Subject: Bare frame for a five-inch FPV quadcopter

Hello,

We supply builders of camera drones, who fit their own motors, electronics and cameras. We need a bare frame kit for a quadcopter on 127 mm propellers, 2,000 kits a year.

Our customers film. The propellers must stay out of a 110-degree horizontal view from both the pilot's camera and the action camera. They must clear each other, and anything in their plane, by 10 mm. Each motor gives 16 N at full throttle, and the aircraft then pulls 80 m/s².

These parts have to fit:
- motors with four M3 screws on a 16 mm circle
- a controller stack on 30.5 or 20 mm squares, up to 20 mm tall
- a video transmitter on 20, 25.5 or 30.5 mm squares
- a pilot's camera 19 or 20 mm wide, with M2 side screws
- an action camera of 160 g, with two 3 mm fingers and an M5 thumb screw
- a 260 g battery under two 20 mm straps
- a 10 mm capacitor near the stack
- a video antenna with a 5.5 mm stem, and a receiver aerial
- a GPS module of up to 10 g, 18 or 20 mm square, which must face the sky from hover to 35 degrees nose down

Without propellers the frame must go into a case space of 270 x 260 x 70 mm. It may weigh 200.8 g without straps.

It flies outdoors and lands in wet grass. Where motor leads and boards lie against the frame, a chafed wire must not short through it, and the frame should not shade the antennas. Crashes are normal: a broken arm must come off in the field with one hex key and the boards left in place.

We understand you have machining, sheet-metal work, routing, printing and moulding in house or close by, with the usual foundries, rubber firms and fastener dealers behind you.

Regards,
Product manager, drone parts

## Design

**Keeping the propellers out of the picture**

The view decides the layout, so I start there. The load cases are simple: 16 N upward at each rotor, and at 80 m/s² the battery presses with 0.26 × 80 = 20.8 N and the action camera with 0.16 × 80 = 12.8 N.

The obvious layout is a square X. With 238.4 mm between opposite motors, the front rotors sit 84.3 mm ahead of the stack and 84.3 mm to each side. An action camera pivoting 69.3 mm ahead of the stack then sees only 64 degrees between the propeller discs. That fails, so the front arms must point almost sideways and the rear arms must sweep back.

I put the front rotors 49.1 mm ahead and 95.8 mm out, and keep the 238.4 mm diagonal. From the action camera's pivot each disc centre lies 102 degrees off the nose, and the disc covers asin(63.5 / 97.9) = 40 degrees either side of it. That leaves 61 degrees clear on each side, or about 123 in all. The pilot's camera sits further forward and gets about 139.

The rear rotors come 141.9 mm behind the front ones, so the discs clear each other by 14.9 mm. The nearest thing in their plane is the top plate, 12.4 mm away. Moving the motors further out would widen the view, but the case leaves only 16 mm a side, and every millimetre lengthens the arms.

**Arms that come out alone**

A single plate with four arms is the lightest build, but one broken arm would scrap the plate and bring the stack out with it. I use four separate arms, clamped between a bottom and a middle plate and butted on a central key. Each is held by two M3 screws from below: one into a press nut on the middle plate, one into a standoff. The notches in the roots run along the arms, so an arm slides out past the stack screws.

For the sheet I weigh carbon laminate against phenolic laminate. Carbon is about seven times stiffer, but it conducts: a chafed motor lead shorts through it, and it shades antennas. Phenolic does neither, so I take phenolic and pay in stiffness.

The rear arm is the worst case, with 94 mm from rotor to plate edge and a mean width of 15.5 mm. At 5 mm thick and E = 8,000 MPa it rises 16 × 94³ / (3 × 8,000 × 161) = 3.4 mm. In 4 mm sheet that would be 6.7 mm. With both screw holes taken out of the root section, the stress is 16 × 102 × 6 / (16.2 × 5²) = 24 MPa, about a quarter of what the laminate bears.

All the plates are routed, with the arms' fibres running lengthwise. At 2,000 kits a year a router needs no tool per shape, and it asks only for inside corners of 1.1 mm or more. The arms have nothing but through cuts, so one front arm and one rear arm, turned over, serve both sides.

**Floor, roof and nose**

The 2.5 mm bottom plate runs the whole length and carries the nose, the stack and the tail. The 2 mm middle plate covers only the arm roots. Standoffs of 23 mm carry the 2 mm top plate, which leaves 22 mm over the nut flanges for the stack.

The pilot's camera hangs between two side plates that also hold up the front of the roof. Each needs M3 threads in its 5 mm edge, which leaves 1 mm of wall beside the thread. Laminate would split between its plies there, so these are milled from aluminium 7075 and anodised. Insulating tape lines their inner faces. Moulded silicone inserts in their windows leave 20 mm for the camera and damp vibration. A routed guard under the nose takes the scrapes.

The battery lies on a 2 mm die-cut silicone pad, with the roof screws countersunk and outside the pad's outline. The straps go round the top plate.

**Fittings, and what the tail carries**

Eight different fittings hold the odd-shaped things: left and right feet, action camera mount, capacitor cradle, transmitter spacers, tail fork, antenna mount and GPS tray. Moulding would need eight tools, some with slides for slanted bores, so I print them. A soft filament would cushion crashes better. I choose PETG, because the camera prongs and the tray's friction hinge have to hold a clamp. The feet press into the arms by a peg, and two motor screws clamp each one in flight.

The action camera's three prongs are printed with the layers along them, because the thumb screw bends the outer two inward. An M5 nut is pressed into the left one.

Behind the stack, the video transmitter sits on a routed mount with all three hole squares, raised 2 mm on spacers. At the tail, the fork and the antenna mount push over two plain 30 mm standoffs and are shut in between the plates, so they need no screws of their own. The antenna leans back 30 degrees, which stands it upright in fast flight.

The GPS tray is the only hinge in the kit. A motor or a detent would be weight for something set once, so one M2.5 bolt draws the fork's tips onto a lug. With 100 N in the bolt and a friction of 0.3, two faces that touch at a mean radius of 2.4 mm hold 0.3 × 100 × 2 × 2.4 = 144 N mm. A 10 g module in a tray of about 4 g asks for 0.014 × 80 × 13 = 15 N mm. Heels on the tray stop it at 16 degrees tail up and 42 degrees tail down.

Motor leads run along the arms under tape. The battery leads clip into the capacitor cradle, and the receiver lead snaps into the fork's cross bar.

**Building and opening it**

Bottom plate, key and middle plate go together first, with the key's screws half a turn loose. The arms slide in and everything is tightened. Then come the middle standoffs in their heat-shrink sleeves, cradle, transmitter mount, rear standoffs, fork, tray and antenna mount. The top plate, camera sides and action mount are joined on the bench and lowered on as one roof. To reach the boards, the builder removes six screws above and two under the nose.

**Against the brief**

- View of 110 degrees: met, 123 at the action camera's pivot. A lens 14 mm to one side of it would see just 110, so an off-centre lens has to be checked.
- Propeller clearance of 10 mm: met, 12.4 mm at the worst place.
- Case space: met. The frame is about 237 mm long with the tray at its furthest reach, 228 wide and 58 high.
- Mass of 200.8 g: not shown yet. The pieces add up to an estimated 188 g, to be weighed before release.
- Thrust of 16 N: the arms bear it as a steady load, at 24 MPa. Their fatigue life, with the notch effect of the screw holes, and the plates that hold them are to be tested. Stiffness is the weak side: I estimate that the arms ring at about 52 Hz (rear) and 77 Hz (front), so the flight controller needs a soft tune. To be tested.
- Motors: they fit, with 3.1 mm holes on the 16 mm circle, but two screws of each clamp through 2 mm of PETG and want thread lock. PETG creeps, so their clamping force is to be tested over time.
- Controller stack: 20 mm fits in the 22 mm clear, but a strap under the roof may take 2 mm and leave nothing for sag. For the tallest stack, longer standoffs and camera sides and a taller antenna mount have to be worked out. For 20 mm boards the builder moves four press nuts.
- Video transmitter: met on all three squares. A 20 mm board needs longer screws than the kit's.
- Both cameras, battery, capacitor, antenna and aerial: they fit by size, with 20 mm between the inserts, 3.1 mm between the prongs, and bores of 10.2 mm for the capacitor and 5.7 mm for the antenna. One strap fits the roof's 37 mm waist, the other behind it. The grip of the action camera at 12.8 N is to be tested.
- GPS angle: met, level to 42 degrees. With the tray level, the antenna mount hangs over its front edge, so reception is to be tested.
- GPS module: met at 18 and 20 mm. Lips over the pocket would stand 17.6 mm apart, and PETG does not give enough to let the larger one past. So the 21 mm pocket is open above, and a 16 mm square of double-sided foam tape holds either size. It has to hold 0.010 × 80 = 0.8 N, which is 0.8 / 256 = 0.003 MPa and little for such tape.
- Chafed wires: met on arms and floors. The camera sides and standoffs are metal, and a short there can start a fire. So the middle standoffs wear heat-shrink sleeves and the camera sides have insulating tape on their inner faces, for about a gram. The sides' edges and outer faces stay bare, and so do the rear standoffs in the antenna mount's windows, so leads must keep clear of them there. That stays open: the bare faces and edges need tape, and the windows must be closed.
- Antenna shading: to be tested, as two aluminium standoffs stand near the antenna.
- Wet grass: blackened steel would rust first, so every screw and steel nut is stainless, the transmitter mount's screws and the camera nut included. Damp in the laminate's cut edges is to be tested.
- Arm change: met with one 2 mm hex key, if the builder's motor screws take it too. Once the motor is off, two M3 screws come out and the central key's two are eased half a turn. A rear arm is held slightly forward to pass the transmitter mount.

Two more points are unsettled. PETG fittings will crack in crashes that a soft filament would survive, and the buyer has yet to be asked whether spares should join the kit. And the guard's screw heads stand only 0.85 mm above the soles, so on rough ground they touch first and should become countersunk.

design.py (build123d, millimetres) builds the pieces and their assembly, and ends with product, the parts list, where each made piece names the folder of its shop programs. Its other words: bodies: what moves as one, the first standing still; joins: how the copies of a body hold; joints: a tree, each at 0 in the pose drawn; holds_by: the pair that keeps a setting, or hand, or load; stops: copies that meet at the end of a range; order: each copy with the way it comes from, and how far; show: about six seconds of the product at work; carries: the load of its use; yearly: how many are made in a year; spec: the ratings, loads, sizes and flows of such a product; tools: tool points with their payload. Part 1 of 2:

FILE: design.py
"""Five-inch deadcat quadcopter frame: x to the right, y to the nose, the soles on z = 0, the stack on x = y = 0."""

import math

from build123d import *


LAMINATE = "phenolic laminate"
FILAMENT = "PETG"
ALLOY = "aluminium 7075-T6"

# Layers, from the floor up
SOLE_H = 7.5
BOTTOM_T, ARM_T, MIDDLE_T, TOP_T, PAD_T = 2.5, 5, 2, 2, 2
MIDDLE_STANDOFF_L = 23
Z_ARM = SOLE_H
Z_BOTTOM = Z_ARM - BOTTOM_T
Z_MIDDLE = Z_ARM + ARM_T
Z_DECK = Z_MIDDLE + MIDDLE_T
Z_TOP = Z_DECK + MIDDLE_STANDOFF_L
Z_ROOF = Z_TOP + TOP_T
REAR_STANDOFF_L = Z_TOP - Z_ARM

# Routed plates: corner radii, edge chamfer and holes
OUTSIDE_R, INSIDE_R, PLATE_CHAMFER = 1, 1.1, 0.4
M3, M3_PITCH, M3_CORE, M3_CLEAR = 3, 0.5, 2.5, 3.2
M2, M2_PITCH, M2_CORE, M2_CLEAR = 2, 0.4, 1.6, 2.2
PRINTED_M3_CLEAR, PRINT_PLAY, BED_CHAMFER = 3.4, 0.1, 0.4  # the play is a side
LEAD_IN, THROUGH = 0.3, 100
SINK_D = 5.2
PRESS_NUT_HOLE, PRESS_NUT_D, PRESS_NUT_H, PRESS_NUT_SHANK = 4, 5.6, 1, 1.9

# Rotor axes
WHEELBASE, MOTOR_X, FRONT_Y = 238.4, 95.8, 49.1
REAR_Y = FRONT_Y - math.sqrt(WHEELBASE**2 - (2 * MOTOR_X) ** 2)
FRONT_SWEEP, REAR_SWEEP = 20.5, -42
MOTOR_CIRCLE, MOTOR_HOLE, SHAFT_HOLE = 16, 3.1, 6  # the 16 x 16 face of a 2207 motor

# Screw places, on the right side
STACK, SMALL_STACK, VIDEO_STACK = 30.5, 20, 25.5  # the standard squares of controller and video boards
ARM_SCREW = (24.1, 18.3)
STANDOFF = (18, 30)
REAR_STANDOFF = (9.75, -84)
KEY_SCREW_Y = 8
CAGE_X, CAGE_TOP_YS, CAGE_FOOT_Y = 14, (60, 77.7), 91.3
FRONT_BAY_Y, REAR_BAY_Y = 51, -57.2

# Arms: the motor pad is drawn along the arm, from the rotor axis; the roots lie in the frame
PAD_HALF, PAD_WAIST = 10.3, 8.9
PAD_TIP = [(1.6, -PAD_WAIST), (2.9, -PAD_HALF), (10.2, -PAD_HALF), (19.4, 6), (14.3, PAD_HALF), (2.9, PAD_HALF), (1.6, PAD_WAIST)]
PAD_NECK = [(-2.2, PAD_WAIST), (-3.4, PAD_HALF), (-9.9, PAD_HALF), (-13.4, 6.1)], [(-13.4, -7.2), (-9.9, -PAD_HALF), (-3.4, -PAD_HALF), (-2.2, -PAD_WAIST)]
PEG_AT, PEG_L, PEG_W, PEG_ANGLE = (9.8, 1.5), 9.2, 2.7, 60
ROOT_PLAY = 0.1
KEY_W, KEY_L, KEY_POINT = 9, 46, 3  # the key that the four roots butt on
ROOT_X = KEY_W / 2 + ROOT_PLAY
WAIST, EAR, CORNER_OUT, CORNER_IN, THROAT = (19.2, 6), (29.7, 16.6), (24.6, 34), (19.7, 35.6), (5.7, 27)
BUTT = [(ROOT_X, ROOT_PLAY), (WAIST[0], ROOT_PLAY), WAIST]
FRONT_ROOT = [(30, 31.6, 11), (23.5, 34.2), CORNER_IN, (ROOT_X, 26.3), (ROOT_X, 13.2), (17.2, 17.9, 1.7), (17.2, 14.6, 1.7), (10.9, 8.3, 1.7), (ROOT_X, 6), *BUTT, (25.7, 12.5, 8)]  # the notch clears the stack screws
REAR_ROOT = [(21.5, 35.5), CORNER_IN, (ROOT_X, 26.3), (ROOT_X, 8.4), (15.5, 18.3, 1.9), (18.4, 15.1, 1.9), (ROOT_X, 2.6), *BUTT, EAR, (29.2, 18.9, 3)]  # its notch runs along the arm, which pulls out past the stack screws

# Plates: right halves, from the nose to the tail
MIDDLE_HALF = [THROAT, (*CORNER_IN, 2), (*CORNER_OUT, 2), (*EAR, 2), WAIST]
BOTTOM_HALF = [(3, 95.8), (4.4, 93), (8.7, 92.4), (11, 96.9), (17, 95), (18.8, 85.2), (15.1, 79.5, 4), (15, 66), (17, 62.5), (17.8, 39.5), (21.5, 35.2), (*CORNER_OUT, 2), (*EAR, 2), WAIST,
               (WAIST[0], -WAIST[1]), (EAR[0], -EAR[1], 2), (CORNER_OUT[0], -CORNER_OUT[1], 2), (18.6, -36.8), (18, -45.2), (14.2, -47.8), (14.2, -66.6), (18, -69.2), (18, -75.4), (15, -77.2), (14.3, -86.6), (6.6, -90.4), (4, -83)]
BOTTOM_WINDOWS = [[(2, 66.5), (8.3, 63.7), (6.9, 79.3), (3.6, 82.6), (2, 81.8)], [(2, 41.3), (9.4, 44.6), (9.4, 57.4), (2, 61)],
                  [(2, -29), (8, -33.2), (8, -41.6), (2, -37.3)], [(2, -63.5), (7.6, -60), (7.6, -73.5), (2, -77)]]
BOTTOM_CENTRE_WINDOW = [(0, -41.4), (5.7, -46.6), (5.7, -55), (0, -59.4)]
MOUNT_FRONT = [(7, 80), (10.3, 84), (17.4, 80.7), (18.8, 67.2), (16.7, 65.6)]
TOP_HALF = [*MOUNT_FRONT, (17, 56), (18.8, 36), (21.2, 35), (22.7, 24.5), (15.3, 18.6), (15.3, -18.6), (22.7, -24.5), (21.4, -34.7), (16.8, -38), (14.2, -89), (7, -92.9), (3.7, -83)]
TOP_WINDOW = [(0, 55), (3.8, 52.4), (5.8, 34), (0, 30.8)]
TOP_RECESS = [(7.6, 50.4), (12.4, 47.8), (14.8, 38.3), (8.8, 35.3)]
RECESS_DEPTH = 0.5  # beside the window and under the pad's windows; it leaves a floor of 1.5

# Battery pad
BATTERY_PAD_HALF = [(0, 29.8), (11, 36), (13.9, 35), (14.7, 27.3), (18.2, 25.3), (18.2, 22), (15, 18.7), (15, -19.1), (18.8, -21.5), (18.8, -25), (14.8, -27.2), (14.7, -32.6), (17.5, -35.2), (16.5, -37.6), (15.3, -72.7), (4.8, -81.7), (2.5, -79.4)]
BATTERY_PAD_WINDOWS = [[(3, 25.6), (11.2, 30.2), (11.7, 24), (7.8, 21.4), (7.8, -21.1), (11.8, -23.5), (11.4, -30.3), (3, -25.7)], [(3, -33), (10.4, -37), (9.5, -71), (3, -76.6)]]
BATTERY_PAD_R = 0.6

# Transmitter mount and its spacers, about the middle of the rear bay
RAIL_X, SPACER_T = 7.8, 2
RAIL = [(RAIL_X, 14), (11.5, 18.1), (15.1, 20.1), (18, 19.4), (18, 11.8), (14.2, 9.2), (14.2, -8.8), (18, -12.4), (17.7, -18.4), (14, -18.8), (RAIL_X, -12.6)]
DECK_T, DECK_FRONT, DECK_REAR = 2.5, 11.8, -10.2
DECK_OPENING, DECK_BEVEL = [(5.6, 7.3), (7, 5.9), (7, 3.3), (5.6, 1.9)], 2  # its walls slant outward below at 45 degrees
TIE_SLOT, TIE_SLOT_Y = (12, 2.7), -3.1

# Bought standoffs
STANDOFF_D, STANDOFF_CHAMFER = 6, 0.3
STANDOFF_THREAD = 9
KNURL_TEETH, KNURL_DEPTH, KNURL_HELIX = 16, 0.25, 25
SHRINK_T, SHRINK_L, SHRINK_GRIP = 0.3, 22, 0.05  # the heat-shrink sleeves end just short of the plates

# Camera cage: (y, z) from the foot of a side, x outward from its inner face
CAGE_Y, CAGE_T, CAGE_WEB, CAGE_CHAMFER, CAGE_R = 90, 5, 3.2, 0.8, 1.1
CAGE_H = Z_TOP - Z_ARM
CAGE_BROW = [(-4.6, 31.3), (0.3, 30.3), (5.7, 18), (4.2, 16.8)]
CAGE_TOE = [(8.5, 3.8), (5, 0)]
CAGE_TAIL = [(-20, 23.2), (-33, 25.6)]
CAGE_PROFILE = [(-33, CAGE_H), (-6.2, CAGE_H), *CAGE_BROW, (3.9, 15.9), (6, 11.5), (8.3, 9.8), *CAGE_TOE, (-7.5, 0), (-7.7, 4.7), (-11.7, 6.8, 3), (-18.6, 16.3), (-16.7, 19), (-17, 21.6), *CAGE_TAIL]
CAGE_UPPER_RIB, CAGE_LOWER_RIB = [(-0.9, 17.1), (-6, 22.4, 2)], [(1.5, 8.6), (-3.9, 5.7), (-4.7, -3)]
RIB_RUN_OUT = 4
CAGE_WINDOW = [(-16.6, 16.6), (-10.8, 8.8), (-7.7, 7.6), (0, 11), (0.4, 13.4), (-5, 20.7), (-8, 21.5)]
CAGE_WINDOW_R = 2
CAGE_TAP_DEPTH, CAGE_DRILL_DEPTH = 5.8, 6.6
CAMERA_W = 20  # a micro FPV camera, 19 or 20 wide
CAMERA_SLOTS = [((-10.1, 15.4), (-7.7, 18.4)), ((-7.8, 12.1), (-3.6, 13.9))]
CAMERA_SLOT_W, INSERT_FLANGE, INSERT_SQUEEZE, INSERT_EDGE = 2, 1.4, 0.2, 0.5
CAGE_INNER_X = CAGE_X - CAGE_T / 2
CAGE_TAPE_T = 0.1  # insulating tape on the inner faces, under the flanges of the inserts

# Feet, along the arm from the rotor axis
FOOT_LIP_H = 2
PEG_GRIP, PEG_RELIEF = 0.04, 0.2  # a side: the peg is pressed into the arm's slot by its round ends, and its flanks run clear
FOOT_WALL = [(-0.2, -10), (1.6, -12.3), (11.4, -12.3), (22, 6.4, 1), (15, 12.3), (1.6, 12.3), (-0.2, 10)]
FOOT_SOLE = [(1.2, -7.3), (3.1, -9.6), (9.5, -9.6), (18.2, 5.7, 1), (13.5, 9.6), (3.1, 9.6), (1.2, 7.3)]
FOOT_LIP = [(12.2, 14), (12.2, -6), (16, -8.2), (26, 6), (20, 14)]
FOOT_NOTCH_AT, FOOT_NOTCH = (15.6, -2.1), (8.4, 12.4, 4.8)
FOOT_RECESS_AT, FOOT_RECESS = (8.6, 11.55, 3), (7.4, 4, 4)
FOOT_HEAD_D, FOOT_HEAD_DEPTH = 6, 5.5  # takes the heads of the two motor screws that clamp the foot in flight

# Front guard, a plate under the nose
GUARD_T = 2.5
GUARD_HALF = [(3, 99), (4.8, 96), (8.7, 95.4), (10.8, 98.3), (17.8, 95.1), (19.9, 86), (16.7, 83.7), (11, 84.6), (7, 88.5)]

# Action camera mount: (y, z) from the top plate; the prongs have the GoPro sizes
MOUNT_T = 3.2
MOUNT_REAR = [(17.1, 56.3), (10.8, 53.8), (8, 56)]
MOUNT_AXIS = (69.3, 13.4)
TOWER_PROFILE = [(56.9, 2.5), (78.3, 2.5), (76, 7.5), (75.8, 16.4, 2), (71.3, 18.8, 3), (66, 18.6, 3)]
TOWER_HALF = 9.6
TOWER_FRONT = [(9.4, 20), (TOWER_HALF, 6.9), (10.5, 4.4), (10.5, 0)]
PRONG_T, PRONG_GAP, PRONG_FLOOR = 3.1, 3.1, [(57, 10.5), (66, 5.4), (80, 5.4), (80, 20), (57, 20)]  # the thumb screw closes the gaps on the camera's 3 mm fingers
THUMB_SCREW_HOLE, M5_NUT_AF, M5_NUT_T = 5.2, 8, 2.5
NUT_POCKET_DEPTH, NUT_SQUEEZE = 3.3, 0.2  # the nut is pressed in warm, and the pocket grips it while the thumb screw is out

# Capacitor cradle: (x, z) from the bottom plate, y from its screws
CRADLE_Y = FRONT_BAY_Y - SMALL_STACK / 2
CRADLE_BACK, CRADLE_FRONT, CRADLE_LEG_FRONT = -7.5, 3, 2.4
CRADLE_RING = [(3.4, 19.4), (6.6, 16.2), (6.6, 9.9), (4, 7), (2, 6.2)]
CRADLE_KEEL = [(4, 7), (4, 3)]
CRADLE_LEG = [(5.2, 8.6), (7, 4.4), (7.7, 2.4), (10, 2.4), (10, 0), (6.8, 0), (5.9, 1.8), CRADLE_KEEL[1]]
CRADLE_LEG_PLAN = [(10, CRADLE_LEG_FRONT), (10, -3.2), (7.8, -3.2), (CRADLE_KEEL[1][0], CRADLE_BACK)]
CAPACITOR_D, CAPACITOR_Z = 10 + 2 * PRINT_PLAY, 12.7  # a push fit on a 10 mm can
CRADLE_FOOT_D, CRADLE_FOOT_H = 6.4, CRADLE_LEG[2][1]
CRADLE_NUT_HOLE, CRADLE_NUT_D, CRADLE_NUT_H, CRADLE_NUT_SHANK = 3, 4.2, 0.6, 2.3  # the nuts are heat-set with an iron at 245 C, and the screws come from below
CLIP_WING, CLIP_L = [CRADLE_RING[0], (6.4, 20.8), (10.6, 21, 1), (12.6, 17.8, 1), (10.6, 13.9), CRADLE_RING[2]], 3
CLIP_AT, CLIP_BORE, CLIP_SLIT, CLIP_SLIT_ANGLE = (8.3, 17.4), 3.2, 0.7, 32

# Tail fork: y from the rear standoffs, z from the bottom plate
POST = [(5.3, 1.8), (7.9, 4.4), (11.6, 4.4), (14.2, 1.8), (14.2, -1.8), (10.5, -4.4), (7.9, -4.4), (5.3, -1.8)]
POST_H, POST_SLOPE = 16, 14  # the posts' tops rise toward the tail, and the antenna mount sits on them
POST_BORE = STANDOFF_D + 2 * PRINT_PLAY  # a push fit on the standoffs
FORK_GAP, FORK_TIP_X, FORK_CHAMFER = 16, 11, 0.7
FORK_PLAN = [(4.6, 1.7), (4.6, -2), (7.1, -8.9), (10.1, -11.4), (11.4, -21), (FORK_GAP / 2, -25.2), (FORK_GAP / 2, -36), (FORK_TIP_X, -36), (FORK_TIP_X, -25.9), (15.6, -23), (16.2, -21.7), (13.7, 1)]
FORK_ROOT_H, FORK_STEP_Y, FORK_CREST, FORK_FALL = 7.5, -12, (-14.6, 9.8), 15.5  # behind its crest the leg falls at this angle
FORK_NOSE = [(-32.6, 5.6), (-34.6, 3.6, 2), (-34.6, 1.8, 2), (-32.8, 0)]
FORK_BAR, FORK_BAR_Y = (16, 3.6, 4.8), 2.6
FORK_LEAD_D, FORK_LEAD_Z, FORK_LEAD_SLIT = 1.8, 3.5, 1  # the receiver aerial's 1.13 lead snaps into the bar
FORK_RELIEF, FORK_RELIEF_X = [(-1.4, 0), (-1.6, 3.4), (-5, 2.2), (-5.8, 0)], 13.4
AERIAL_AT, AERIAL_D, AERIAL_MOUTH, AERIAL_MOUTH_X = (-16.8, 4.1), 3.6, 5, 14
TUBE_AT, TUBE_D = (11.3, -8), 3.8
PIVOT = (-29.7, 2.6)
PIVOT_CLEAR = 2.7

# Antenna mount: y from the rear standoffs, z from the bottom plate
SLEEVE_TOP = [POST[0], (11.1, 7.6), (13.9, 7.6), (15.5, 6), (15.5, -5.3), (10.8, -8.6), (8, -8.6), (5.3, -5.9)]
SLEEVE_RIM_H, SLEEVE_RIM_TAPER = 1.4, 35
SLEEVE_WINDOW_Z = (18.4, 27.2)  # the window bares the standoff
SLEEVE_WINDOW = [(17, 2.4), (11.6, 1.4), (10.4, -2.2), (12.2, -6), (17, -6)], [(17, 2.4), (11.6, 1.4), (10.4, -2.2), (12.2, -9), (17, -9)]
WEB_TOP, WEB_CHAMFER = 29.3, 1
WEB_SIDE = [(-1, POST_H), (-5.9, WEB_TOP), (-20, WEB_TOP), (-20, POST_H)]
WEB_THROAT = [(5.3, 0), (5.3, -5.5), (2.6, -8.3)]
ANTENNA_BELLY = [(-15.5, POST_H), (-15.5, 19.8), (-17.3, 22.6), (-34, 23.4), (-34, POST_H)]
ANTENNA_AT, ANTENNA_LEAN, ANTENNA_DEPTH = (-26.1, 33.1), 30, 16
ANTENNA_FACE = [(4, 11.3), (7.6, 7.3), (5.7, -5.6)]
ANTENNA_BODY = [ANTENNA_FACE[0], (9.5, 6.4), (8, -5.6)]
ANTENNA_LEDGE = (4.1, 5.4, 3.2)  # under the face: the foot of its shoulder, and the front and rear corner of the body
ANTENNA_D, LEAD_D, LEAD_AT, LEAD_SLIT = 5.7, 3.3, 7.6, 0.5  # push fits on a 5.5 and a 3.1 antenna stem
ANTENNA_PANEL, ANTENNA_ROOM_D = 6, 8  # room for the antenna's plug, open below

# GPS tray, about its pivot
TRAY_TILT = 22
TRAY_RANGE = (-38, 20)
TRAY_W, TRAY_Y, TRAY_Z, TRAY_H, TRAY_R = 24, -7.7, 6.4, 8.5, 1.6
GPS_W, TRAY_FLOOR, TRAY_BLEND = 21, 1.4, 0.6  # open above, for an 18 x 18 or a 20 x 20 GPS module
GPS_TAPE_W, GPS_TAPE_T = 16, 1  # double-sided foam tape holds the module and lifts it clear of the blend
PLUG_WINDOW = [(4.8, 8.2), (7, 10.4), (7, 12.2)]  # its lower corners are cut off, which shortens the bridge over it
LUG_R = 3.8  # one bolt draws the fork's tips onto the lug, whose friction keeps the tilt
TRAY_HEEL, HEEL_W = [(-6.3, TRAY_Z), (-1.5, 4), (1, 4), (LUG_R, 5.7), (LUG_R, TRAY_Z)], 3.5  # ends the tilt on the fork's tips
PIVOT_SCREW, PIVOT_SCREW_L = 2.5, 30  # it runs right through its lock nut, which lies on the right tip


def both(half):
    """A whole outline from its right half."""
    return [*half, *[(-p[0], *p[1:]) for p in reversed(half) if p[0]]]


def flipped(points):
    return [(p[0], -p[1], *p[2:]) for p in reversed(points)]


def left(points):
    return [(-p[0], *p[1:]) for p in reversed(points)]


def pair(x, y):
    return [(x, y), (-x, y)]


def four(x, y, centre=0):
    return [*pair(x, centre + y), *pair(x, centre - y)]


def square(side, centre=0):
    return four(side / 2, side / 2, centre)


def outline(points, outside=0, inside=0, on=Plane.XY):
    """A polygon with rounded outside and inside corners; a third number is that corner's own radius."""
    flat = [Vector(*p[:2]) for p in points]
    ring = list(zip(flat[-1:] + flat[:-1], flat, flat[1:] + flat[:1]))
    hand = sum(a.cross(b).Z for a, b, _ in ring)
    radii = [p[2] if len(p) > 2 else outside if (b - a).cross(c - b).Z * hand > 0 else inside for p, (a, b, c) in zip(points, ring)]
    with BuildSketch() as shape:
        Polygon(*(flat if hand > 0 else flat[::-1]), align=None)
        for radius in sorted(set(radii) - {0}):
            fillet([shape.vertices().sort_by_distance(p)[0] for p, r in zip(flat, radii) if r == radius], radius)
    return on * shape.sketch


def routed(points):
    return outline(points, OUTSIDE_R, INSIDE_R)


def window(points, on=Plane.XY):
    return outline(points, INSIDE_R, OUTSIDE_R, on)


def across(x):
    """The side view at x: y to the right, z up."""
    return Plane.YZ.offset(x)


def drill(places, diameter):
    with BuildSketch() as holes:
        with Locations(*places):
            Circle(diameter / 2)
    return holes.sketch


def motor_holes():
    return square(MOTOR_CIRCLE / math.sqrt(2))


def arm_screws():
    return [*four(*ARM_SCREW), *four(*STANDOFF)]


def key_screws():
    return [(0, KEY_SCREW_Y), (0, -KEY_SCREW_Y)]


def press_nuts():
    return [*four(*ARM_SCREW), *square(STACK), *key_screws()]


def top_screws():
    return [*four(*STANDOFF), *pair(*REAR_STANDOFF)]


def mount_screws():
    return [p for y in CAGE_TOP_YS for p in pair(CAGE_X, y)]


def video_holes(centre=0):
    return [*square(VIDEO_STACK, centre), *square(SMALL_STACK, centre)]


def mirrored(piece, plane):
    with BuildPart() as part:
        add(piece)
        mirror(about=plane, mode=Mode.REPLACE)
    return part.part


def arm(root, motor_y, sweep):
    """A flat, solid arm along x, with the rotor axis at the origin; it is turned over for the other side."""
    turn = math.radians(sweep)

    def along(p):
        dx, dy = p[0] - MOTOR_X, p[1] - motor_y
        return (dx * math.cos(turn) + dy * math.sin(turn), dy * math.cos(turn) - dx * math.sin(turn), *p[2:])

    with BuildPart() as part:
        extrude(routed([*PAD_TIP, *PAD_NECK[0], *map(along, root), *PAD_NECK[1]]), ARM_T)
        with BuildSketch():
            Circle(SHAFT_HOLE / 2)
            with Locations(*motor_holes()):
                Circle(MOTOR_HOLE / 2)
            with Locations(PEG_AT):
                SlotOverall(PEG_L, PEG_W, rotation=PEG_ANGLE)
            with Locations(along(ARM_SCREW), along(STANDOFF)):
                Circle(M3_CLEAR / 2)
        extrude(amount=ARM_T, mode=Mode.SUBTRACT)
    return part.part


def make_front_arm():
    return arm(FRONT_ROOT, FRONT_Y, FRONT_SWEEP)


def make_rear_arm():
    return arm(REAR_ROOT, -REAR_Y, -REAR_SWEEP)


def make_arm_key():
    half = [(KEY_W / 2 - KEY_POINT, KEY_L / 2), (KEY_W / 2, KEY_L / 2 - KEY_POINT)]
    with BuildPart() as part:
        extrude(routed(both([*half, *flipped(half)])), ARM_T)
        extrude(drill(key_screws(), M3_CLEAR), ARM_T, mode=Mode.SUBTRACT)
    return part.part


def make_bottom_plate():
    with BuildPart() as part:
        extrude(routed(both(BOTTOM_HALF)), BOTTOM_T)
        chamfer(part.faces().sort_by(Axis.Z)[-1].edges(), PLATE_CHAMFER)
        for points in [*BOTTOM_WINDOWS, *map(left, BOTTOM_WINDOWS), both(BOTTOM_CENTRE_WINDOW)]:
            extrude(window(points), BOTTOM_T, mode=Mode.SUBTRACT)
        m3 = [*arm_screws(), *key_screws(), *square(STACK), *square(SMALL_STACK), *square(STACK, REAR_BAY_Y), *pair(*REAR_STANDOFF), *pair(CAGE_X, CAGE_FOOT_Y)]
        extrude(drill(m3, M3_CLEAR), BOTTOM_T, mode=Mode.SUBTRACT)
        extrude(drill([*square(SMALL_STACK, FRONT_BAY_Y), *video_holes(REAR_BAY_Y)], M2_CLEAR), BOTTOM_T, mode=Mode.SUBTRACT)
    return part.part


def make_middle_plate():
    with BuildPart() as part:
        extrude(routed(both([*MIDDLE_HALF, *flipped(MIDDLE_HALF)])), MIDDLE_T)
        chamfer(part.faces().sort_by(Axis.Z)[-1].edges(), PLATE_CHAMFER)
        extrude(drill([*press_nuts(), *square(SMALL_STACK)], PRESS_NUT_HOLE), MIDDLE_T, mode=Mode.SUBTRACT)
        extrude(drill(four(*STANDOFF), M3_CLEAR), MIDDLE_T, mode=Mode.SUBTRACT)
    return part.part


def make_top_plate():
    face = Plane.XY.offset(TOP_T)
    with BuildPart() as part:
        extrude(routed(both(TOP_HALF)), TOP_T)
        chamfer(part.faces().sort_by(Axis.Z)[-1].edges(), PLATE_CHAMFER)
        extrude(window(both(TOP_WINDOW)), TOP_T, mode=Mode.SUBTRACT)
        for points in [TOP_RECESS, *BATTERY_PAD_WINDOWS]:
            extrude(window(points, face), -RECESS_DEPTH, mode=Mode.SUBTRACT)
            extrude(window(left(points), face), -RECESS_DEPTH, mode=Mode.SUBTRACT)
        extrude(drill(mount_screws(), M3_CLEAR), TOP_T, mode=Mode.SUBTRACT)
        with Locations(*[(x, y, TOP_T) for x, y in top_screws()]):
            CounterSinkHole(M3_CLEAR / 2, SINK_D / 2, counter_sink_angle=90)
    return part.part


def make_transmitter_mount():
    with BuildPart() as part:
        extrude(outline(both([(RAIL_X, DECK_FRONT), *RAIL, (RAIL_X, DECK_REAR)]), OUTSIDE_R / 2, INSIDE_R), ARM_T)
        with Locations((0, 0, ARM_T)):
            Box(2 * RAIL_X, THROUGH, 2 * (ARM_T - DECK_T), mode=Mode.SUBTRACT)
        opening = window(both(DECK_OPENING), Plane.XY.offset(DECK_BEVEL))
        extrude(opening, DECK_T, mode=Mode.SUBTRACT)
        extrude(opening, -DECK_BEVEL, taper=-45, mode=Mode.SUBTRACT)
        with BuildSketch():
            with Locations((0, TIE_SLOT_Y)):
                RectangleRounded(*TIE_SLOT, INSIDE_R)
            for side, diameter in ((STACK, M3_CLEAR), (VIDEO_STACK, M2_CLEAR), (SMALL_STACK, M2)):
                with Locations(*square(side)):
                    Circle(diameter / 2)
        extrude(amount=ARM_T, mode=Mode.SUBTRACT)
    return part.part


def make_transmitter_spacer():
    """Turned over for the other side."""
    with BuildPart() as part:
        extrude(outline(RAIL, OUTSIDE_R / 2, INSIDE_R), SPACER_T)
        extrude(drill(square(STACK), M3_CLEAR), SPACER_T, mode=Mode.SUBTRACT)
        extrude(drill(video_holes(), M2_CLEAR), SPACER_T, mode=Mode.SUBTRACT)
    return part.part


def make_battery_pad():
    with BuildPart() as part:
        extrude(outline(both(BATTERY_PAD_HALF), BATTERY_PAD_R, BATTERY_PAD_R), PAD_T)
        for points in [*BATTERY_PAD_WINDOWS, *map(left, BATTERY_PAD_WINDOWS)]:
            extrude(outline(points, BATTERY_PAD_R, BATTERY_PAD_R), PAD_T, mode=Mode.SUBTRACT)
    return part.part


def standoff(post, length):
    """Tapped M3 from both ends."""
    with BuildPart() as part:
        add(post)
        Hole(M3_CORE / 2)
        with Locations((0, 0, STANDOFF_THREAD / 2), (0, 0, length - STANDOFF_THREAD / 2)):
            Cylinder(M3 / 2, STANDOFF_THREAD, mode=Mode.SUBTRACT)
    return part.part


def make_middle_standoff():
    """Diamond knurl: peaks and pits alternate round the post and along it."""
    columns = 2 * KNURL_TEETH
    rows = round(MIDDLE_STANDOFF_L * math.tan(math.radians(KNURL_HELIX)) * columns / (math.pi * STANDOFF_D))

    def facet(*corners):
        points = [Vector(STANDOFF_D / 2 - KNURL_DEPTH * ((i + j) % 2), 0, MIDDLE_STANDOFF_L * j / rows).rotate(Axis.Z, 360 * i / columns) for i, j in corners]
        return Face(Wire.make_polygon(points))

    peaks = [(i, j) for j in range(rows + 1) for i in range(j % 2, columns, 2)]
    flanks = [facet((i, j), (i + side, j), (i, j + way)) for i, j in peaks for side in (1, -1) for way in (1, -1) if 0 <= j + way <= rows]
    ends = [facet(*[(i, j) for i in range(columns)]) for j in (0, rows)]
    return standoff(Solid(Shell(flanks + ends)), MIDDLE_STANDOFF_L)


def make_standoff_sleeve():
    """Heat-shrink tube, shrunk onto the knurl of a middle standoff."""
    with BuildPart() as part:
        extrude(drill([(0, 0)], STANDOFF_D + 2 * SHRINK_T), SHRINK_L)
        extrude(drill([(0, 0)], STANDOFF_D - 2 * SHRINK_GRIP), SHRINK_L, mode=Mode.SUBTRACT)
    return part.part


def make_rear_standoff():
    """Plain, so that fork and antenna mount push over it"""
    with BuildPart() as post:
        Cylinder(STANDOFF_D / 2, REAR_STANDOFF_L, align=(Align.CENTER, Align.CENTER, Align.MIN))
        chamfer(post.edges().filter_by(GeomType.CIRCLE), STANDOFF_CHAMFER)
    return standoff(post.part, REAR_STANDOFF_L)


def cage_holes():
    """Mouth and direction of the tapped holes in a cage side."""
    return [*[((CAGE_T / 2, y - CAGE_Y, CAGE_H), -1) for y in CAGE_TOP_YS], ((CAGE_T / 2, CAGE_FOOT_Y - CAGE_Y, 0), 1)]


def onward(start, end, length):
    """The point that lies so far past the end of a line."""
    share = 1 + length / math.dist(start, end)
    return tuple(a + (b - a) * share for a, b in zip(start, end))


def cage_ribs():
    """The two full-thickness ribs; their chamfers run out past the seats."""
    brow = onward(CAGE_BROW[1], CAGE_BROW[0], CAGE_H + RIB_RUN_OUT)
    upper = [brow, *CAGE_BROW[1:], *CAGE_UPPER_RIB, onward(*CAGE_TAIL[::-1], RIB_RUN_OUT), onward(*CAGE_TAIL, RIB_RUN_OUT)]
    return upper, [onward(*CAGE_TOE, RIB_RUN_OUT), CAGE_TOE[0], *CAGE_LOWER_RIB]


def make_right_cage_side():
    with BuildPart() as part:
        for rib in cage_ribs():
            extrude(outline(rib, 0, CAGE_R, across(0)), CAGE_T)
        chamfer(part.edges().group_by(Axis.X)[-1], CAGE_CHAMFER)
        profile = outline(CAGE_PROFILE, 0, CAGE_R, across(0))
        extrude(profile, CAGE_WEB)
        extrude(profile, CAGE_T, mode=Mode.INTERSECT)
        extrude(outline(CAGE_WINDOW, CAGE_WINDOW_R, on=across(0)), CAGE_T, mode=Mode.SUBTRACT)
        for mouth, way in cage_holes():
            for diameter, depth in ((M3, CAGE_TAP_DEPTH), (M3_CORE, CAGE_DRILL_DEPTH)):
                with BuildSketch(Plane(mouth, z_dir=(0, 0, way))):
                    Circle(diameter / 2)
                extrude(amount=depth, mode=Mode.SUBTRACT)
    return part.part


def make_left_cage_side():
    return mirrored(make_right_cage_side(), Plane.YZ)


def cage_window(grown, x):
    with BuildSketch(across(x)) as shape:
        add(outline(CAGE_WINDOW, CAGE_WINDOW_R))
        offset(amount=grown)
    return shape.sketch


def make_right_cage_tape():
    with BuildPart() as part:
        extrude(outline(CAGE_PROFILE, 0, CAGE_R, across(-CAGE_TAPE_T)), CAGE_TAPE_T)
        extrude(cage_window(INSERT_EDGE, -CAGE_TAPE_T), CAGE_TAPE_T, dir=(1, 0, 0), mode=Mode.SUBTRACT)
    return part.part


def make_left_cage_tape():
    return mirrored(make_right_cage_tape(), Plane.YZ)


def make_right_camera_insert():
    flange_t = CAGE_INNER_X - CAGE_TAPE_T - CAMERA_W / 2
    with BuildPart() as part:
        extrude(cage_window(INSERT_SQUEEZE, -CAGE_TAPE_T), CAGE_TAPE_T + CAGE_WEB, dir=(1, 0, 0))
        chamfer(part.edges().group_by(Axis.X)[-1], INSERT_EDGE)
        extrude(cage_window(INSERT_FLANGE, -CAGE_TAPE_T), flange_t, dir=(-1, 0, 0))
        with BuildSketch(across(0)):
            for start, end in CAMERA_SLOTS:
                SlotCenterPoint((Vector(start) + Vector(end)) / 2, end, CAMERA_SLOT_W)
        extrude(amount=CAGE_T, both=True, mode=Mode.SUBTRACT)
    return part.part


def make_left_camera_insert():
    return mirrored(make_right_camera_insert(), Plane.YZ)


def make_right_foot():
    """Fits the front right and the rear left arm."""
    seat = Plane.XY.offset(SOLE_H)
    with BuildPart() as part:
        extrude(outline(FOOT_WALL, on=seat), ARM_T + FOOT_LIP_H)
        with BuildSketch(Plane.XY.offset(Z_MIDDLE)):
            Rectangle(THROUGH, THROUGH)
            add(outline(FOOT_LIP), mode=Mode.SUBTRACT)
        extrude(amount=FOOT_LIP_H, mode=Mode.SUBTRACT)
        with BuildSketch(seat):
            add(routed([*PAD_TIP, (-3, PAD_WAIST), (-3, -PAD_WAIST)]))
            offset(amount=PRINT_PLAY)
        extrude(amount=ARM_T + FOOT_LIP_H, mode=Mode.SUBTRACT)
        loft([outline(FOOT_SOLE), outline(FOOT_WALL, on=seat)], ruled=True)
        with BuildSketch(seat):
            with Locations(PEG_AT):
                SlotOverall(PEG_L + 2 * PEG_GRIP, PEG_W + 2 * PEG_GRIP, rotation=PEG_ANGLE)
        extrude(amount=ARM_T)
        chamfer(part.edges(Select.LAST).group_by(Axis.Z)[-1], LEAD_IN)
        with BuildSketch(seat):
            with Locations(Location(PEG_AT, PEG_ANGLE)):
                with Locations((0, PEG_W / 2), (0, -PEG_W / 2)):
                    Rectangle(PEG_L, 2 * PEG_RELIEF)
        extrude(amount=ARM_T, mode=Mode.SUBTRACT)
        with BuildSketch():
            with Locations(Location(FOOT_NOTCH_AT, PEG_ANGLE)):
                Rectangle(*FOOT_NOTCH[:2])
        extrude(amount=FOOT_NOTCH[2], mode=Mode.SUBTRACT)
        with Locations(FOOT_RECESS_AT):
            Box(*FOOT_RECESS, mode=Mode.SUBTRACT)
        outer = [p for p in motor_holes() if p[0] > 0]
        extrude(drill([(0, 0)], SHAFT_HOLE), SOLE_H, mode=Mode.SUBTRACT)
        extrude(drill(outer, PRINTED_M3_CLEAR), SOLE_H, mode=Mode.SUBTRACT)
        extrude(drill(outer, FOOT_HEAD_D), FOOT_HEAD_DEPTH, mode=Mode.SUBTRACT)
    return part.part


def make_left_foot():
    """Fits the front left and the rear right arm."""
    return mirrored(make_right_foot(), Plane.XZ)


def make_front_guard():
    with BuildPart() as part:
        extrude(routed(both(GUARD_HALF)), GUARD_T)
        chamfer(part.faces().sort_by(Axis.Z)[-1].edges(), PLATE_CHAMFER)
        extrude(drill(pair(CAGE_X, CAGE_FOOT_Y), M3_CLEAR), GUARD_T, mode=Mode.SUBTRACT)
    return part.part


def nut_pocket():
    with BuildSketch(across(-TOWER_HALF)) as shape:
        with Locations(MOUNT_AXIS):
            RegularPolygon((M5_NUT_AF - NUT_SQUEEZE) / 2, 6, major_radius=False)
    return shape.sketch


def make_action_camera_mount():
    # In the stiff filament it is printed on its front, with the layers along the prongs
    with BuildPart() as part:
        extrude(outline(TOWER_PROFILE, on=across(0)), THROUGH, both=True)
        extrude(outline(both(TOWER_FRONT), on=Plane.XZ), THROUGH, both=True, mode=Mode.INTERSECT)
        for side in (1, -1):
            extrude(outline(PRONG_FLOOR, on=across(side * PRONG_T / 2)), side * PRONG_GAP, mode=Mode.SUBTRACT)
        with BuildPart(mode=Mode.ADD) as base:
            extrude(outline(both([*MOUNT_FRONT, *MOUNT_REAR])), MOUNT_T)
            chamfer(base.faces().sort_by(Axis.Z)[-1].edges(), PLATE_CHAMFER)
        extrude(drill(mount_screws(), PRINTED_M3_CLEAR), MOUNT_T, mode=Mode.SUBTRACT)
        extrude(across(0) * drill([MOUNT_AXIS], THUMB_SCREW_HOLE), THROUGH, both=True, mode=Mode.SUBTRACT)
        extrude(nut_pocket(), NUT_POCKET_DEPTH, both=True, mode=Mode.SUBTRACT)
    return part.part


def make_capacitor_cradle():
    """A ring on two splayed legs, with a wing on each side that clips a battery lead."""
    back, feet = Plane.XZ.offset(-CRADLE_BACK), pair(SMALL_STACK / 2, 0)
    with BuildPart() as part:
        extrude(outline(both(CRADLE_LEG), on=Plane.XZ), THROUGH, both=True)
        extrude(outline(both(CRADLE_LEG_PLAN)), CAPACITOR_Z, mode=Mode.INTERSECT)
        extrude(outline(both(CRADLE_RING), on=back), CRADLE_BACK - CRADLE_FRONT)
        extrude(outline(both(CRADLE_KEEL), on=back), CRADLE_BACK - CRADLE_LEG_FRONT)
        with BuildSketch():
            with Locations(*feet):
                RegularPolygon(CRADLE_FOOT_D / 2, 12, major_radius=False, rotation=15)
        extrude(amount=CRADLE_FOOT_H)
        with BuildSketch(back):
            add(outline(CLIP_WING))
            with Locations(Location(CLIP_AT, CLIP_SLIT_ANGLE)):
                Circle(CLIP_BORE / 2, mode=Mode.SUBTRACT)
                Rectangle(THROUGH, CLIP_SLIT, align=(Align.MIN, Align.CENTER), mode=Mode.SUBTRACT)
            mirror(about=Plane.YZ)
        extrude(amount=-CLIP_L)
        extrude(back * drill([(0, CAPACITOR_Z)], CAPACITOR_D), -THROUGH, mode=Mode.SUBTRACT)
        extrude(drill(feet, CRADLE_NUT_HOLE), CRADLE_FOOT_H, mode=Mode.SUBTRACT)
    return part.part


def post_top():
    return Plane(Pos(0, 0, POST_H) * Rot(-POST_SLOPE, 0, 0))


def fork_top():
    return Plane(Pos(0, *FORK_CREST) * Rot(FORK_FALL, 0, 0))


def fork_leg(top):
    """The right leg's plan up to a plane, with its edges chamfered."""
    with BuildPart() as part:
        extrude(outline(FORK_PLAN), POST_H)
        split(bisect_by=top, keep=Keep.BOTTOM)
        chamfer(part.faces().filter_by(top).sort_by(Axis.Z)[-1].edges(), FORK_CHAMFER)
        chamfer(part.faces().sort_by(Axis.Z)[0].edges(), BED_CHAMFER)
    return part.part


def make_tail_fork():
    post, crest = (REAR_STANDOFF[0], 0), FORK_CREST
    step = [(FORK_STEP_Y, 0), (FORK_STEP_Y, FORK_ROOT_H), onward((FORK_STEP_Y, FORK_ROOT_H), crest, OUTSIDE_R)]
    with BuildPart() as part:
        add(fork_leg(fork_top()))
        extrude(outline([*step, (FORK_NOSE[0][0], POST_H), *FORK_NOSE], on=across(0)), THROUGH, mode=Mode.INTERSECT)
        with BuildPart():
            add(fork_leg(Plane.XY.offset(FORK_ROOT_H)))
            split(bisect_by=Plane.XZ.offset(-crest[0]), keep=Keep.BOTTOM)
        extrude(outline(FORK_RELIEF, on=across(FORK_RELIEF_X)), THROUGH, mode=Mode.SUBTRACT)
        with BuildPart():
            extrude(outline(POST), REAR_STANDOFF_L)
            split(bisect_by=post_top(), keep=Keep.BOTTOM)
        with Locations((0, FORK_BAR_Y)):
            Box(FORK_BAR[0] / 2, *FORK_BAR[1:], align=(Align.MIN, Align.CENTER, Align.MIN))
        with Locations(Location(post) * Rot(180, 0, 0)):
            CounterSinkHole(POST_BORE / 2, POST_BORE / 2 + LEAD_IN, counter_sink_angle=90)
        extrude(drill([TUBE_AT], TUBE_D), POST_H, mode=Mode.SUBTRACT)
        extrude(across(0) * drill([AERIAL_AT], AERIAL_D), THROUGH, mode=Mode.SUBTRACT)
        extrude(across(0) * drill([AERIAL_AT], AERIAL_MOUTH), AERIAL_MOUTH_X, mode=Mode.SUBTRACT)
        extrude(across(0) * drill([PIVOT], PIVOT_CLEAR), FORK_TIP_X, mode=Mode.SUBTRACT)
        mirror(about=Plane.YZ)
        with BuildSketch(Plane.XZ.offset(-FORK_BAR_Y)):
            with Locations((0, FORK_LEAD_Z)):
                Circle(FORK_LEAD_D / 2)
                Rectangle(FORK_LEAD_SLIT, FORK_BAR[2], align=(Align.CENTER, Align.MIN))
        extrude(amount=FORK_BAR[1], both=True, mode=Mode.SUBTRACT)
    return part.part


def antenna_face():
    return Plane(Pos(0, *ANTENNA_AT) * Rot(ANTENNA_LEAN, 0, 0))


def through(face, *points):
    """The plane through three points given on a face; it looks to where they run anticlockwise."""
    a, b, c = (face.from_local_coords(p) for p in points)
    return Plane(a, z_dir=(b - a).cross(c - a))


def antenna_sleeve():
    rim = Plane.XY.offset(REAR_STANDOFF_L - SLEEVE_RIM_H)
    with BuildPart() as part:
        extrude(outline(POST), POST_H)
        loft([outline(POST, on=Plane.XY.offset(POST_H)), outline(SLEEVE_TOP, on=rim)], ruled=True)
        extrude(outline(SLEEVE_TOP, on=rim), SLEEVE_RIM_H, taper=SLEEVE_RIM_TAPER)
    return part.part


def antenna_head():
    """The right half of the leaning head and of the web that ties it to the sleeve."""
    face = antenna_face()
    shoulder, (front, rear) = ANTENNA_FACE[1], ANTENNA_BODY[1:]
    ledge = through(face, *[(*p, -depth) for p, depth in zip((shoulder, front, rear), ANTENNA_LEDGE)][::-1])
    flank = through(face, (*rear, 0), (*rear, -1), (*front, 0))
    with BuildPart() as part:
        extrude(outline(both(ANTENNA_BODY), on=face.offset(-OUTSIDE_R)), -ANTENNA_DEPTH)
        split(bisect_by=ledge, keep=Keep.BOTTOM)
        with BuildPart() as panel:
            extrude(outline(both(ANTENNA_FACE), on=face), -ANTENNA_DEPTH)
            chamfer(panel.faces().sort_by(face.location.z_axis)[-1].edges(), PLATE_CHAMFER)
        with BuildPart() as web:
            extrude(outline(WEB_SIDE, on=across(0)), THROUGH)
            split(bisect_by=flank, keep=Keep.BOTTOM)
            chamfer(web.faces().sort_by(Axis.Z)[-1].edges().sort_by(Axis.X)[-1], WEB_CHAMFER)
        extrude(outline(ANTENNA_BELLY, on=across(0)), THROUGH, both=True, mode=Mode.SUBTRACT)
        extrude(outline(both(WEB_THROAT)), REAR_STANDOFF_L, mode=Mode.SUBTRACT)
        split(bisect_by=Plane.YZ)
    return part.part


def make_antenna_mount():
    """Built upright, and then laid on its belly, on which it is printed and sits on the fork."""
    face = antenna_face()
    with BuildPart() as upright:
        add([antenna_head(), antenna_sleeve()])
        split(bisect_by=post_top())
        loft([outline(points, on=Plane.XY.offset(z)) for points, z in zip(SLEEVE_WINDOW, SLEEVE_WINDOW_Z)], ruled=True, mode=Mode.SUBTRACT)
        extrude(drill([(REAR_STANDOFF[0], 0)], POST_BORE), REAR_STANDOFF_L, mode=Mode.SUBTRACT)
        mirror(about=Plane.YZ)
        extrude(face.offset(-ANTENNA_PANEL) * drill([(0, 0)], ANTENNA_ROOM_D), -THROUGH, mode=Mode.SUBTRACT)
        with BuildSketch(face):
            Circle(ANTENNA_D / 2)
            with Locations((0, LEAD_AT)):
                Circle(LEAD_D / 2)
                Rectangle(LEAD_SLIT, THROUGH, align=(Align.CENTER, Align.MIN))
        extrude(amount=-THROUGH, mode=Mode.SUBTRACT)
    with BuildPart() as part:
        add(post_top().to_local_coords(upright.part))
    return part.part


def tray_rim():
    return Plane((0, TRAY_Y, TRAY_Z + TRAY_H))


def tray_pocket():
    with BuildPart() as part:
        with BuildSketch(tray_rim()):
            RectangleRounded(GPS_W, GPS_W, OUTSIDE_R)
        extrude(amount=TRAY_FLOOR - TRAY_H)
        fillet(part.faces().sort_by(Axis.Z)[0].edges(), TRAY_BLEND)
    return part.part


def make_gps_tray():
    lug_half = FORK_GAP / 2
    with BuildPart() as part:
        with BuildSketch(tray_rim()):
            RectangleRounded(TRAY_W, TRAY_W, TRAY_R)
        extrude(amount=-TRAY_H)
        chamfer(part.faces().sort_by(Axis.Z)[-1].edges(), PLATE_CHAMFER)
        add(tray_pocket(), mode=Mode.SUBTRACT)
        extrude(outline(both(PLUG_WINDOW), on=Plane.XZ.offset(-TRAY_Y - TRAY_W / 2)), TRAY_W - GPS_W, both=True, mode=Mode.SUBTRACT)
        with BuildSketch(across(0)):
            with BuildLine():
                Polyline((-LUG_R, 0), (-LUG_R, TRAY_Z), (LUG_R, TRAY_Z), (LUG_R, 0))
                ThreePointArc((LUG_R, 0), (0, -LUG_R), (-LUG_R, 0))
            make_face()
        extrude(amount=lug_half, both=True)
        ends = [edge for edge in part.edges() if math.isclose(abs(edge.center().X), lug_half) and edge.center().Z < TRAY_Z - LEAD_IN]
        chamfer(ends, LEAD_IN)
        for side in (1, -1):
            extrude(outline(TRAY_HEEL, on=across(side * FORK_TIP_X)), -side * HEEL_W)
        extrude(across(0) * drill([(0, 0)], PIVOT_CLEAR), lug_half, both=True, mode=Mode.SUBTRACT)
    return part.part


def make_gps_tape():
    with BuildPart() as part:
        Box(GPS_TAPE_W, GPS_TAPE_W, GPS_TAPE_T, align=(Align.CENTER, Align.CENTER, Align.MIN))
    return part.part


def socket(flats, z):
    with BuildSketch(Plane.XY.offset(z)) as shape:
        RegularPolygon(flats / 2, 6, major_radius=False)
    return shape.sketch


def shank(d, length, z=0):
    """Half the section of a screw's shank, with its chamfered tip."""
    return [(0, -length), (0.39 * d, -length), (d / 2, 0.11 * d - length), (d / 2, z)]


def button_screw(d, length):
    """ISO 7380."""
    head, high, key = {2.5: (4.7, 1.4, 1.5), 3: (5.7, 1.65, 2)}[d]
    with BuildPart() as part:
        with BuildSketch(Plane.XZ):
            with BuildLine():
                Polyline((0.65 * key, high), (0, high), *shank(d, length), (head / 2, 0), (head / 2, 0.25))
                RadiusArc((head / 2, 0.25), (0.65 * key, high), -0.55 * head)
            make_face()
        revolve()
        extrude(socket(key, high), -0.65 * high, mode=Mode.SUBTRACT)
    return part.part


def make_standoff_screw():
    return button_screw(M3, 16)


def make_frame_screw():
    return button_screw(M3, 10)

def make_pivot_screw():
    return button_screw(PIVOT_SCREW, PIVOT_SCREW_L)


def make_top_screw():
    """M3 x 8, countersunk, with a small head."""
    with BuildPart() as part:
        revolve(outline([(0, 0), *shank(M3, 8, (M3 - SINK_D) / 2), (SINK_D / 2, 0)], on=Plane.XZ))
        extrude(socket(2, 0), -1.3, mode=Mode.SUBTRACT)
    return part.part


def small_screw(length):
    """ISO 4762 M2."""
    with BuildPart() as part:
        revolve(outline([*shank(M2, length), (1.9, 0), (1.9, 1.8), (1.7, 2), (0, 2)], on=Plane.XZ))
        extrude(socket(1.5, 2), -1.2, mode=Mode.SUBTRACT)
    return part.part


def make_cradle_screw():
    return small_screw(5)


def make_deck_screw():
    return small_screw(8)


def flanged_nut(d, hole, flange, high, length):
    """Its knurled shank bites into the hole."""
    knurl = hole / 2 + 0.03
    section = [(d / 2, -length), (knurl - 0.3, -length), (knurl, 0.3 - length), (knurl, 0), (flange / 2, 0), (flange / 2, high, 0.4), (d / 2, high)]
    with BuildPart() as part:
        revolve(outline(section, on=Plane.XZ))
    return part.part


def make_press_nut():
    return flanged_nut(M3, PRESS_NUT_HOLE, PRESS_NUT_D, PRESS_NUT_H, PRESS_NUT_SHANK)


def make_cradle_nut():
    return flanged_nut(M2, CRADLE_NUT_HOLE, CRADLE_NUT_D, CRADLE_NUT_H, CRADLE_NUT_SHANK)


def make_pivot_nut():
    """ISO 10511 M2.5."""
    with BuildPart() as part:
        extrude(socket(5, 0), 2)
        revolve(outline([(1.25, 0), (2.5, 0), (2.9, 0.3), (2.9, 1.7), (2.5, 2), (1.25, 2)], on=Plane.XZ), mode=Mode.INTERSECT)
        revolve(outline([(1.25, 2), (2.35, 2), (2.35, 2.4), (2, 2.75), (1.25, 2.75)], on=Plane.XZ))
    return part.part


def make_camera_nut():
    """ISO 4035 M5."""
    with BuildPart() as part:
        extrude(socket(M5_NUT_AF, 0), M5_NUT_T)
        revolve(outline([(2.5, 0), (4, 0), (4.7, 0.5), (4.7, M5_NUT_T - 0.5), (4, M5_NUT_T), (2.5, M5_NUT_T)], on=Plane.XZ), mode=Mode.INTERSECT)
    return part.part


PIVOT_AT = (0, REAR_STANDOFF[1] + PIVOT[0], Z_ARM + PIVOT[1])

if __name__ == "__main__":
    front_arm, rear_arm, right_foot, left_foot = make_front_arm(), make_rear_arm(), make_right_foot(), make_left_foot()
    spacer, middle_standoff, rear_standoff = make_transmitter_spacer(), make_middle_standoff(), make_rear_standoff()
    standoff_sleeve = make_standoff_sleeve()
    frame_screw, standoff_screw, top_screw = make_frame_screw(), make_standoff_screw(), make_top_screw()
    deck_screw, cradle_screw, press_nut, cradle_nut = make_deck_screw(), make_cradle_screw(), make_press_nut(), make_cradle_nut()
    front_right, front_left = Location((MOTOR_X, FRONT_Y), FRONT_SWEEP), Location((-MOTOR_X, FRONT_Y), 180 - FRONT_SWEEP)
    rear_right, rear_left = Location((MOTOR_X, REAR_Y), REAR_SWEEP), Location((-MOTOR_X, REAR_Y), 180 - REAR_SWEEP)
    face_up, face_down, from_below = Pos(0, 0, Z_ARM), Pos(0, 0, Z_MIDDLE) * Rot(180, 0, 0), Pos(0, 0, Z_BOTTOM) * Rot(180, 0, 0)
    right_cage, left_cage = Pos(CAGE_INNER_X, CAGE_Y, Z_ARM), Pos(-CAGE_INNER_X, CAGE_Y, Z_ARM)
    tail, tray = Pos(0, REAR_STANDOFF[1], Z_ARM), Pos(PIVOT_AT) * Rot(TRAY_TILT, 0, 0)
    assembly = Compound(children=[
        Pos(0, 0, Z_BOTTOM) * make_bottom_plate(),  # Bottom plate-1
        Pos(0, 0, Z_MIDDLE) * make_middle_plate(),  # Middle plate-1
        Pos(0, 0, Z_TOP) * make_top_plate(),  # Top plate-1
        face_up * make_arm_key(),  # Arm key-1
        *[place * front_arm for place in (front_right * face_up, front_left * face_down)],  # Front arm
        *[place * rear_arm for place in (rear_right * face_down, rear_left * face_up)],  # Rear arm
        *[place * right_foot for place in (front_right, rear_left)],  # Right foot
        *[place * left_foot for place in (front_left, rear_right)],  # Left foot
        *[Pos(x, y, Z_DECK) * middle_standoff for x, y in four(*STANDOFF)],  # Middle standoff
        *[Pos(x, y, Z_DECK + (MIDDLE_STANDOFF_L - SHRINK_L) / 2) * standoff_sleeve for x, y in four(*STANDOFF)],  # Standoff sleeve
        *[Pos(x, y, Z_ARM) * rear_standoff for x, y in pair(*REAR_STANDOFF)],  # Rear standoff
        right_cage * make_right_cage_side(),  # Right cage side-1
        left_cage * make_left_cage_side(),  # Left cage side-1
        right_cage * make_right_camera_insert(),  # Right camera insert-1
        left_cage * make_left_camera_insert(),  # Left camera insert-1
        right_cage * make_right_cage_tape(),  # Right cage tape-1
        left_cage * make_left_cage_tape(),  # Left cage tape-1
        Pos(0, 0, Z_BOTTOM - GUARD_T) * make_front_guard(),  # Front guard-1
        Pos(0, 0, Z_ROOF) * make_action_camera_mount(),  # Action camera mount-1
        Pos(0, 0, Z_ROOF) * make_battery_pad(),  # Battery pad-1
        Pos(0, CRADLE_Y, Z_ARM) * make_capacitor_cradle(),  # Capacitor cradle-1
        *[Pos(0, REAR_BAY_Y, Z_ARM + lift) * Rot(0, turn, 0) * spacer for lift, turn in ((0, 0), (SPACER_T, 180))],  # Transmitter spacer
        Pos(0, REAR_BAY_Y, Z_ARM + SPACER_T) * make_transmitter_mount(),  # Transmitter mount-1
        tail * make_tail_fork(),  # Tail fork-1
        tail * post_top().location * make_antenna_mount(),  # Antenna mount-1
        tray * make_gps_tray(),  # GPS tray-1
        tray * Pos(0, TRAY_Y, TRAY_Z + TRAY_FLOOR) * make_gps_tape(),  # GPS tape-1
        *[Pos(x, y, Z_DECK) * press_nut for x, y in press_nuts()],  # Press nut
        *[Pos(x, y) * from_below * frame_screw for x, y in [*four(*ARM_SCREW), *key_screws()]],  # Arm screw, nylon patch
        *[Pos(x, y) * from_below * standoff_screw for x, y in four(*STANDOFF)],  # Standoff screw, nylon patch
        *[Pos(x, y) * from_below * deck_screw for x, y in square(SMALL_STACK, REAR_BAY_Y)],  # Deck screw, nylon patch
        *[Pos(x, y) * from_below * frame_screw for x, y in pair(*REAR_STANDOFF)],  # Tail screw, nylon patch
        *[Pos(x, y, -GUARD_T) * from_below * frame_screw for x, y in pair(CAGE_X, CAGE_FOOT_Y)],  # Cage screw, nylon patch
        *[Pos(x, y, Z_ROOF + MOUNT_T) * frame_screw for x, y in mount_screws()],  # Cage screw, nylon patch
        *[Pos(x, y, Z_ROOF) * top_screw for x, y in top_screws()],  # Top screw, nylon patch
        *[Pos(x, y) * from_below * cradle_screw for x, y in pair(SMALL_STACK / 2, CRADLE_Y)],  # Cradle screw, nylon patch
        *[Pos(x, y, Z_ARM + CRADLE_FOOT_H) * cradle_nut for x, y in pair(SMALL_STACK / 2, CRADLE_Y)],  # Cradle nut
        Pos(PIVOT_AT) * Rot(0, -90, 0) * Pos(0, 0, FORK_TIP_X) * make_pivot_screw(),  # Pivot screw-1
        Pos(PIVOT_AT) * Rot(0, 90, 0) * Pos(0, 0, FORK_TIP_X) * make_pivot_nut(),  # Pivot lock nut-1
        Pos(NUT_POCKET_DEPTH - TOWER_HALF, MOUNT_AXIS[0], Z_ROOF + MOUNT_AXIS[1]) * Rot(90, 0, 0) * Rot(0, -90, 0) * make_camera_nut(),  # Camera nut-1
    ])


def copies(name, last, first=1):
    return [f"{name}-{k}" for k in range(first, last + 1)]


def threads(tapped, d=M3, pitch=M3_PITCH):
    return [{"male": False, "d": d, "pitch": pitch, "from": list(a), "to": list(b)} for a, b in tapped]


def made(name, material, finish, tapped=()):
    return {name: {"folder": name.lower().replace(" ", "_"), "material": material, "finish": finish, **({"threads": tapped} if tapped else {})}}


def bought_standoff(kind, length, grams):
    ends = [((0, 0, 0), (0, 0, STANDOFF_THREAD)), ((0, 0, length), (0, 0, length - STANDOFF_THREAD))]
    return {"bought": f"{kind} aluminium standoff M3 x {length:g}, {STANDOFF_D} across", "material": "aluminium 6061-T6", "finish": ANODISED, "grams": grams, "threads": threads(ends)}


def deck_threads():
    return threads([((x, y, 0), (x, y, ARM_T)) for x, y in square(SMALL_STACK)], M2, M2_PITCH)


def cage_threads(side):
    return threads([((side * x, y, z), (side * x, y, z + way * CAGE_TAP_DEPTH)) for (x, y, z), way in cage_holes()])


WEAVE, BLACK, ANODISED, SILICONE = "#3a3b3d plastic", "#232324 plastic", "black anodised", "black rubber"
UP, DOWN = [0, 0, 1], [0, 0, -1]
THRUST, PULL_UP = 16, 80
BATTERY_KG, ACTION_CAMERA_KG = 0.26, 0.16
ARMS = {"Front arm-1": ("Right foot-1", (MOTOR_X, FRONT_Y), FRONT_SWEEP), "Front arm-2": ("Left foot-1", (-MOTOR_X, FRONT_Y), 180 - FRONT_SWEEP),
        "Rear arm-1": ("Left foot-2", (MOTOR_X, REAR_Y), REAR_SWEEP), "Rear arm-2": ("Right foot-2", (-MOTOR_X, REAR_Y), 180 - REAR_SWEEP)}


def arm_steps():
    """Each arm slides between the plates until it butts on the key, and takes its first screw while it is held."""
    for k, (name, (_, _, sweep)) in enumerate(ARMS.items(), 1):
        yield {"put": [name], "from": [math.cos(math.radians(sweep)), math.sin(math.radians(sweep)), 0], "travel": 45}
        yield {"put": [f"Arm screw, nylon patch-{k}"], "from": DOWN, "travel": 15}


product = {
    "name": "Five-inch deadcat FPV quadcopter frame",
    "yearly": 2000,
    "pieces": {
        **made("Bottom plate", LAMINATE, WEAVE),
        **made("Middle plate", LAMINATE, WEAVE),
        **made("Top plate", LAMINATE, WEAVE),
        **made("Front arm", LAMINATE, WEAVE),
        **made("Rear arm", LAMINATE, WEAVE),
        **made("Arm key", LAMINATE, WEAVE),
        **made("Front guard", LAMINATE, WEAVE),
        **made("Transmitter mount", LAMINATE, WEAVE, deck_threads()),
        **made("Right cage side", ALLOY, ANODISED, cage_threads(1)),
        **made("Left cage side", ALLOY, ANODISED, cage_threads(-1)),
        **made("Right camera insert", "silicone", SILICONE),
        **made("Left camera insert", "silicone", SILICONE),
        **made("Battery pad", "silicone", SILICONE),
        **made("Right foot", FILAMENT, BLACK),
        **made("Left foot", FILAMENT, BLACK),
        **made("Action camera mount", FILAMENT, BLACK),
        **made("Capacitor cradle", FILAMENT, BLACK),
        **made("Tail fork", FILAMENT, BLACK),
        **made("Antenna mount", FILAMENT, BLACK),
        **made("GPS tray", FILAMENT, BLACK),
        **made("Transmitter spacer", FILAMENT, BLACK),
        "Middle standoff": bought_standoff("knurled", MIDDLE_STANDOFF_L, 1.2),
        "Rear standoff": bought_standoff("round", REAR_STANDOFF_L, 1.8),
        "Standoff sleeve": {"bought": f"heat-shrink sleeve for {STANDOFF_D} across, {SHRINK_L} long", "material": "polyethylene", "finish": BLACK, "grams": 0.2},
        "Right cage tape": {"bought": f"polyimide insulating tape {CAGE_TAPE_T} thick, die-cut, right", "material": "polyimide", "finish": BLACK, "grams": 0.1},
        "Left cage tape": {"bought": f"polyimide insulating tape {CAGE_TAPE_T} thick, die-cut, left", "material": "polyimide", "finish": BLACK, "grams": 0.1},
        "GPS tape": {"bought": f"double-sided foam tape {GPS_TAPE_W} x {GPS_TAPE_W} x {GPS_TAPE_T}", "material": "polyethylene foam", "finish": BLACK, "grams": 0.1},
        "Press nut": {"bought": f"knurled press nut M3, flange {PRESS_NUT_D} x {PRESS_NUT_H}", "material": "stainless steel 304", "finish": "stainless steel", "grams": 0.2,
                      "threads": [{"male": False, "d": M3, "pitch": M3_PITCH, "from": [0, 0, PRESS_NUT_H], "to": [0, 0, -PRESS_NUT_SHANK]}]},
        "Top screw, nylon patch": {"bought": "countersunk socket screw M3x8, small head", "material": "stainless steel 304", "finish": "stainless steel", "grams": 0.45,
                                   "threads": [{"male": True, "d": M3, "pitch": M3_PITCH, "from": [0, 0, (M3 - SINK_D) / 2], "to": [0, 0, -8]}]},
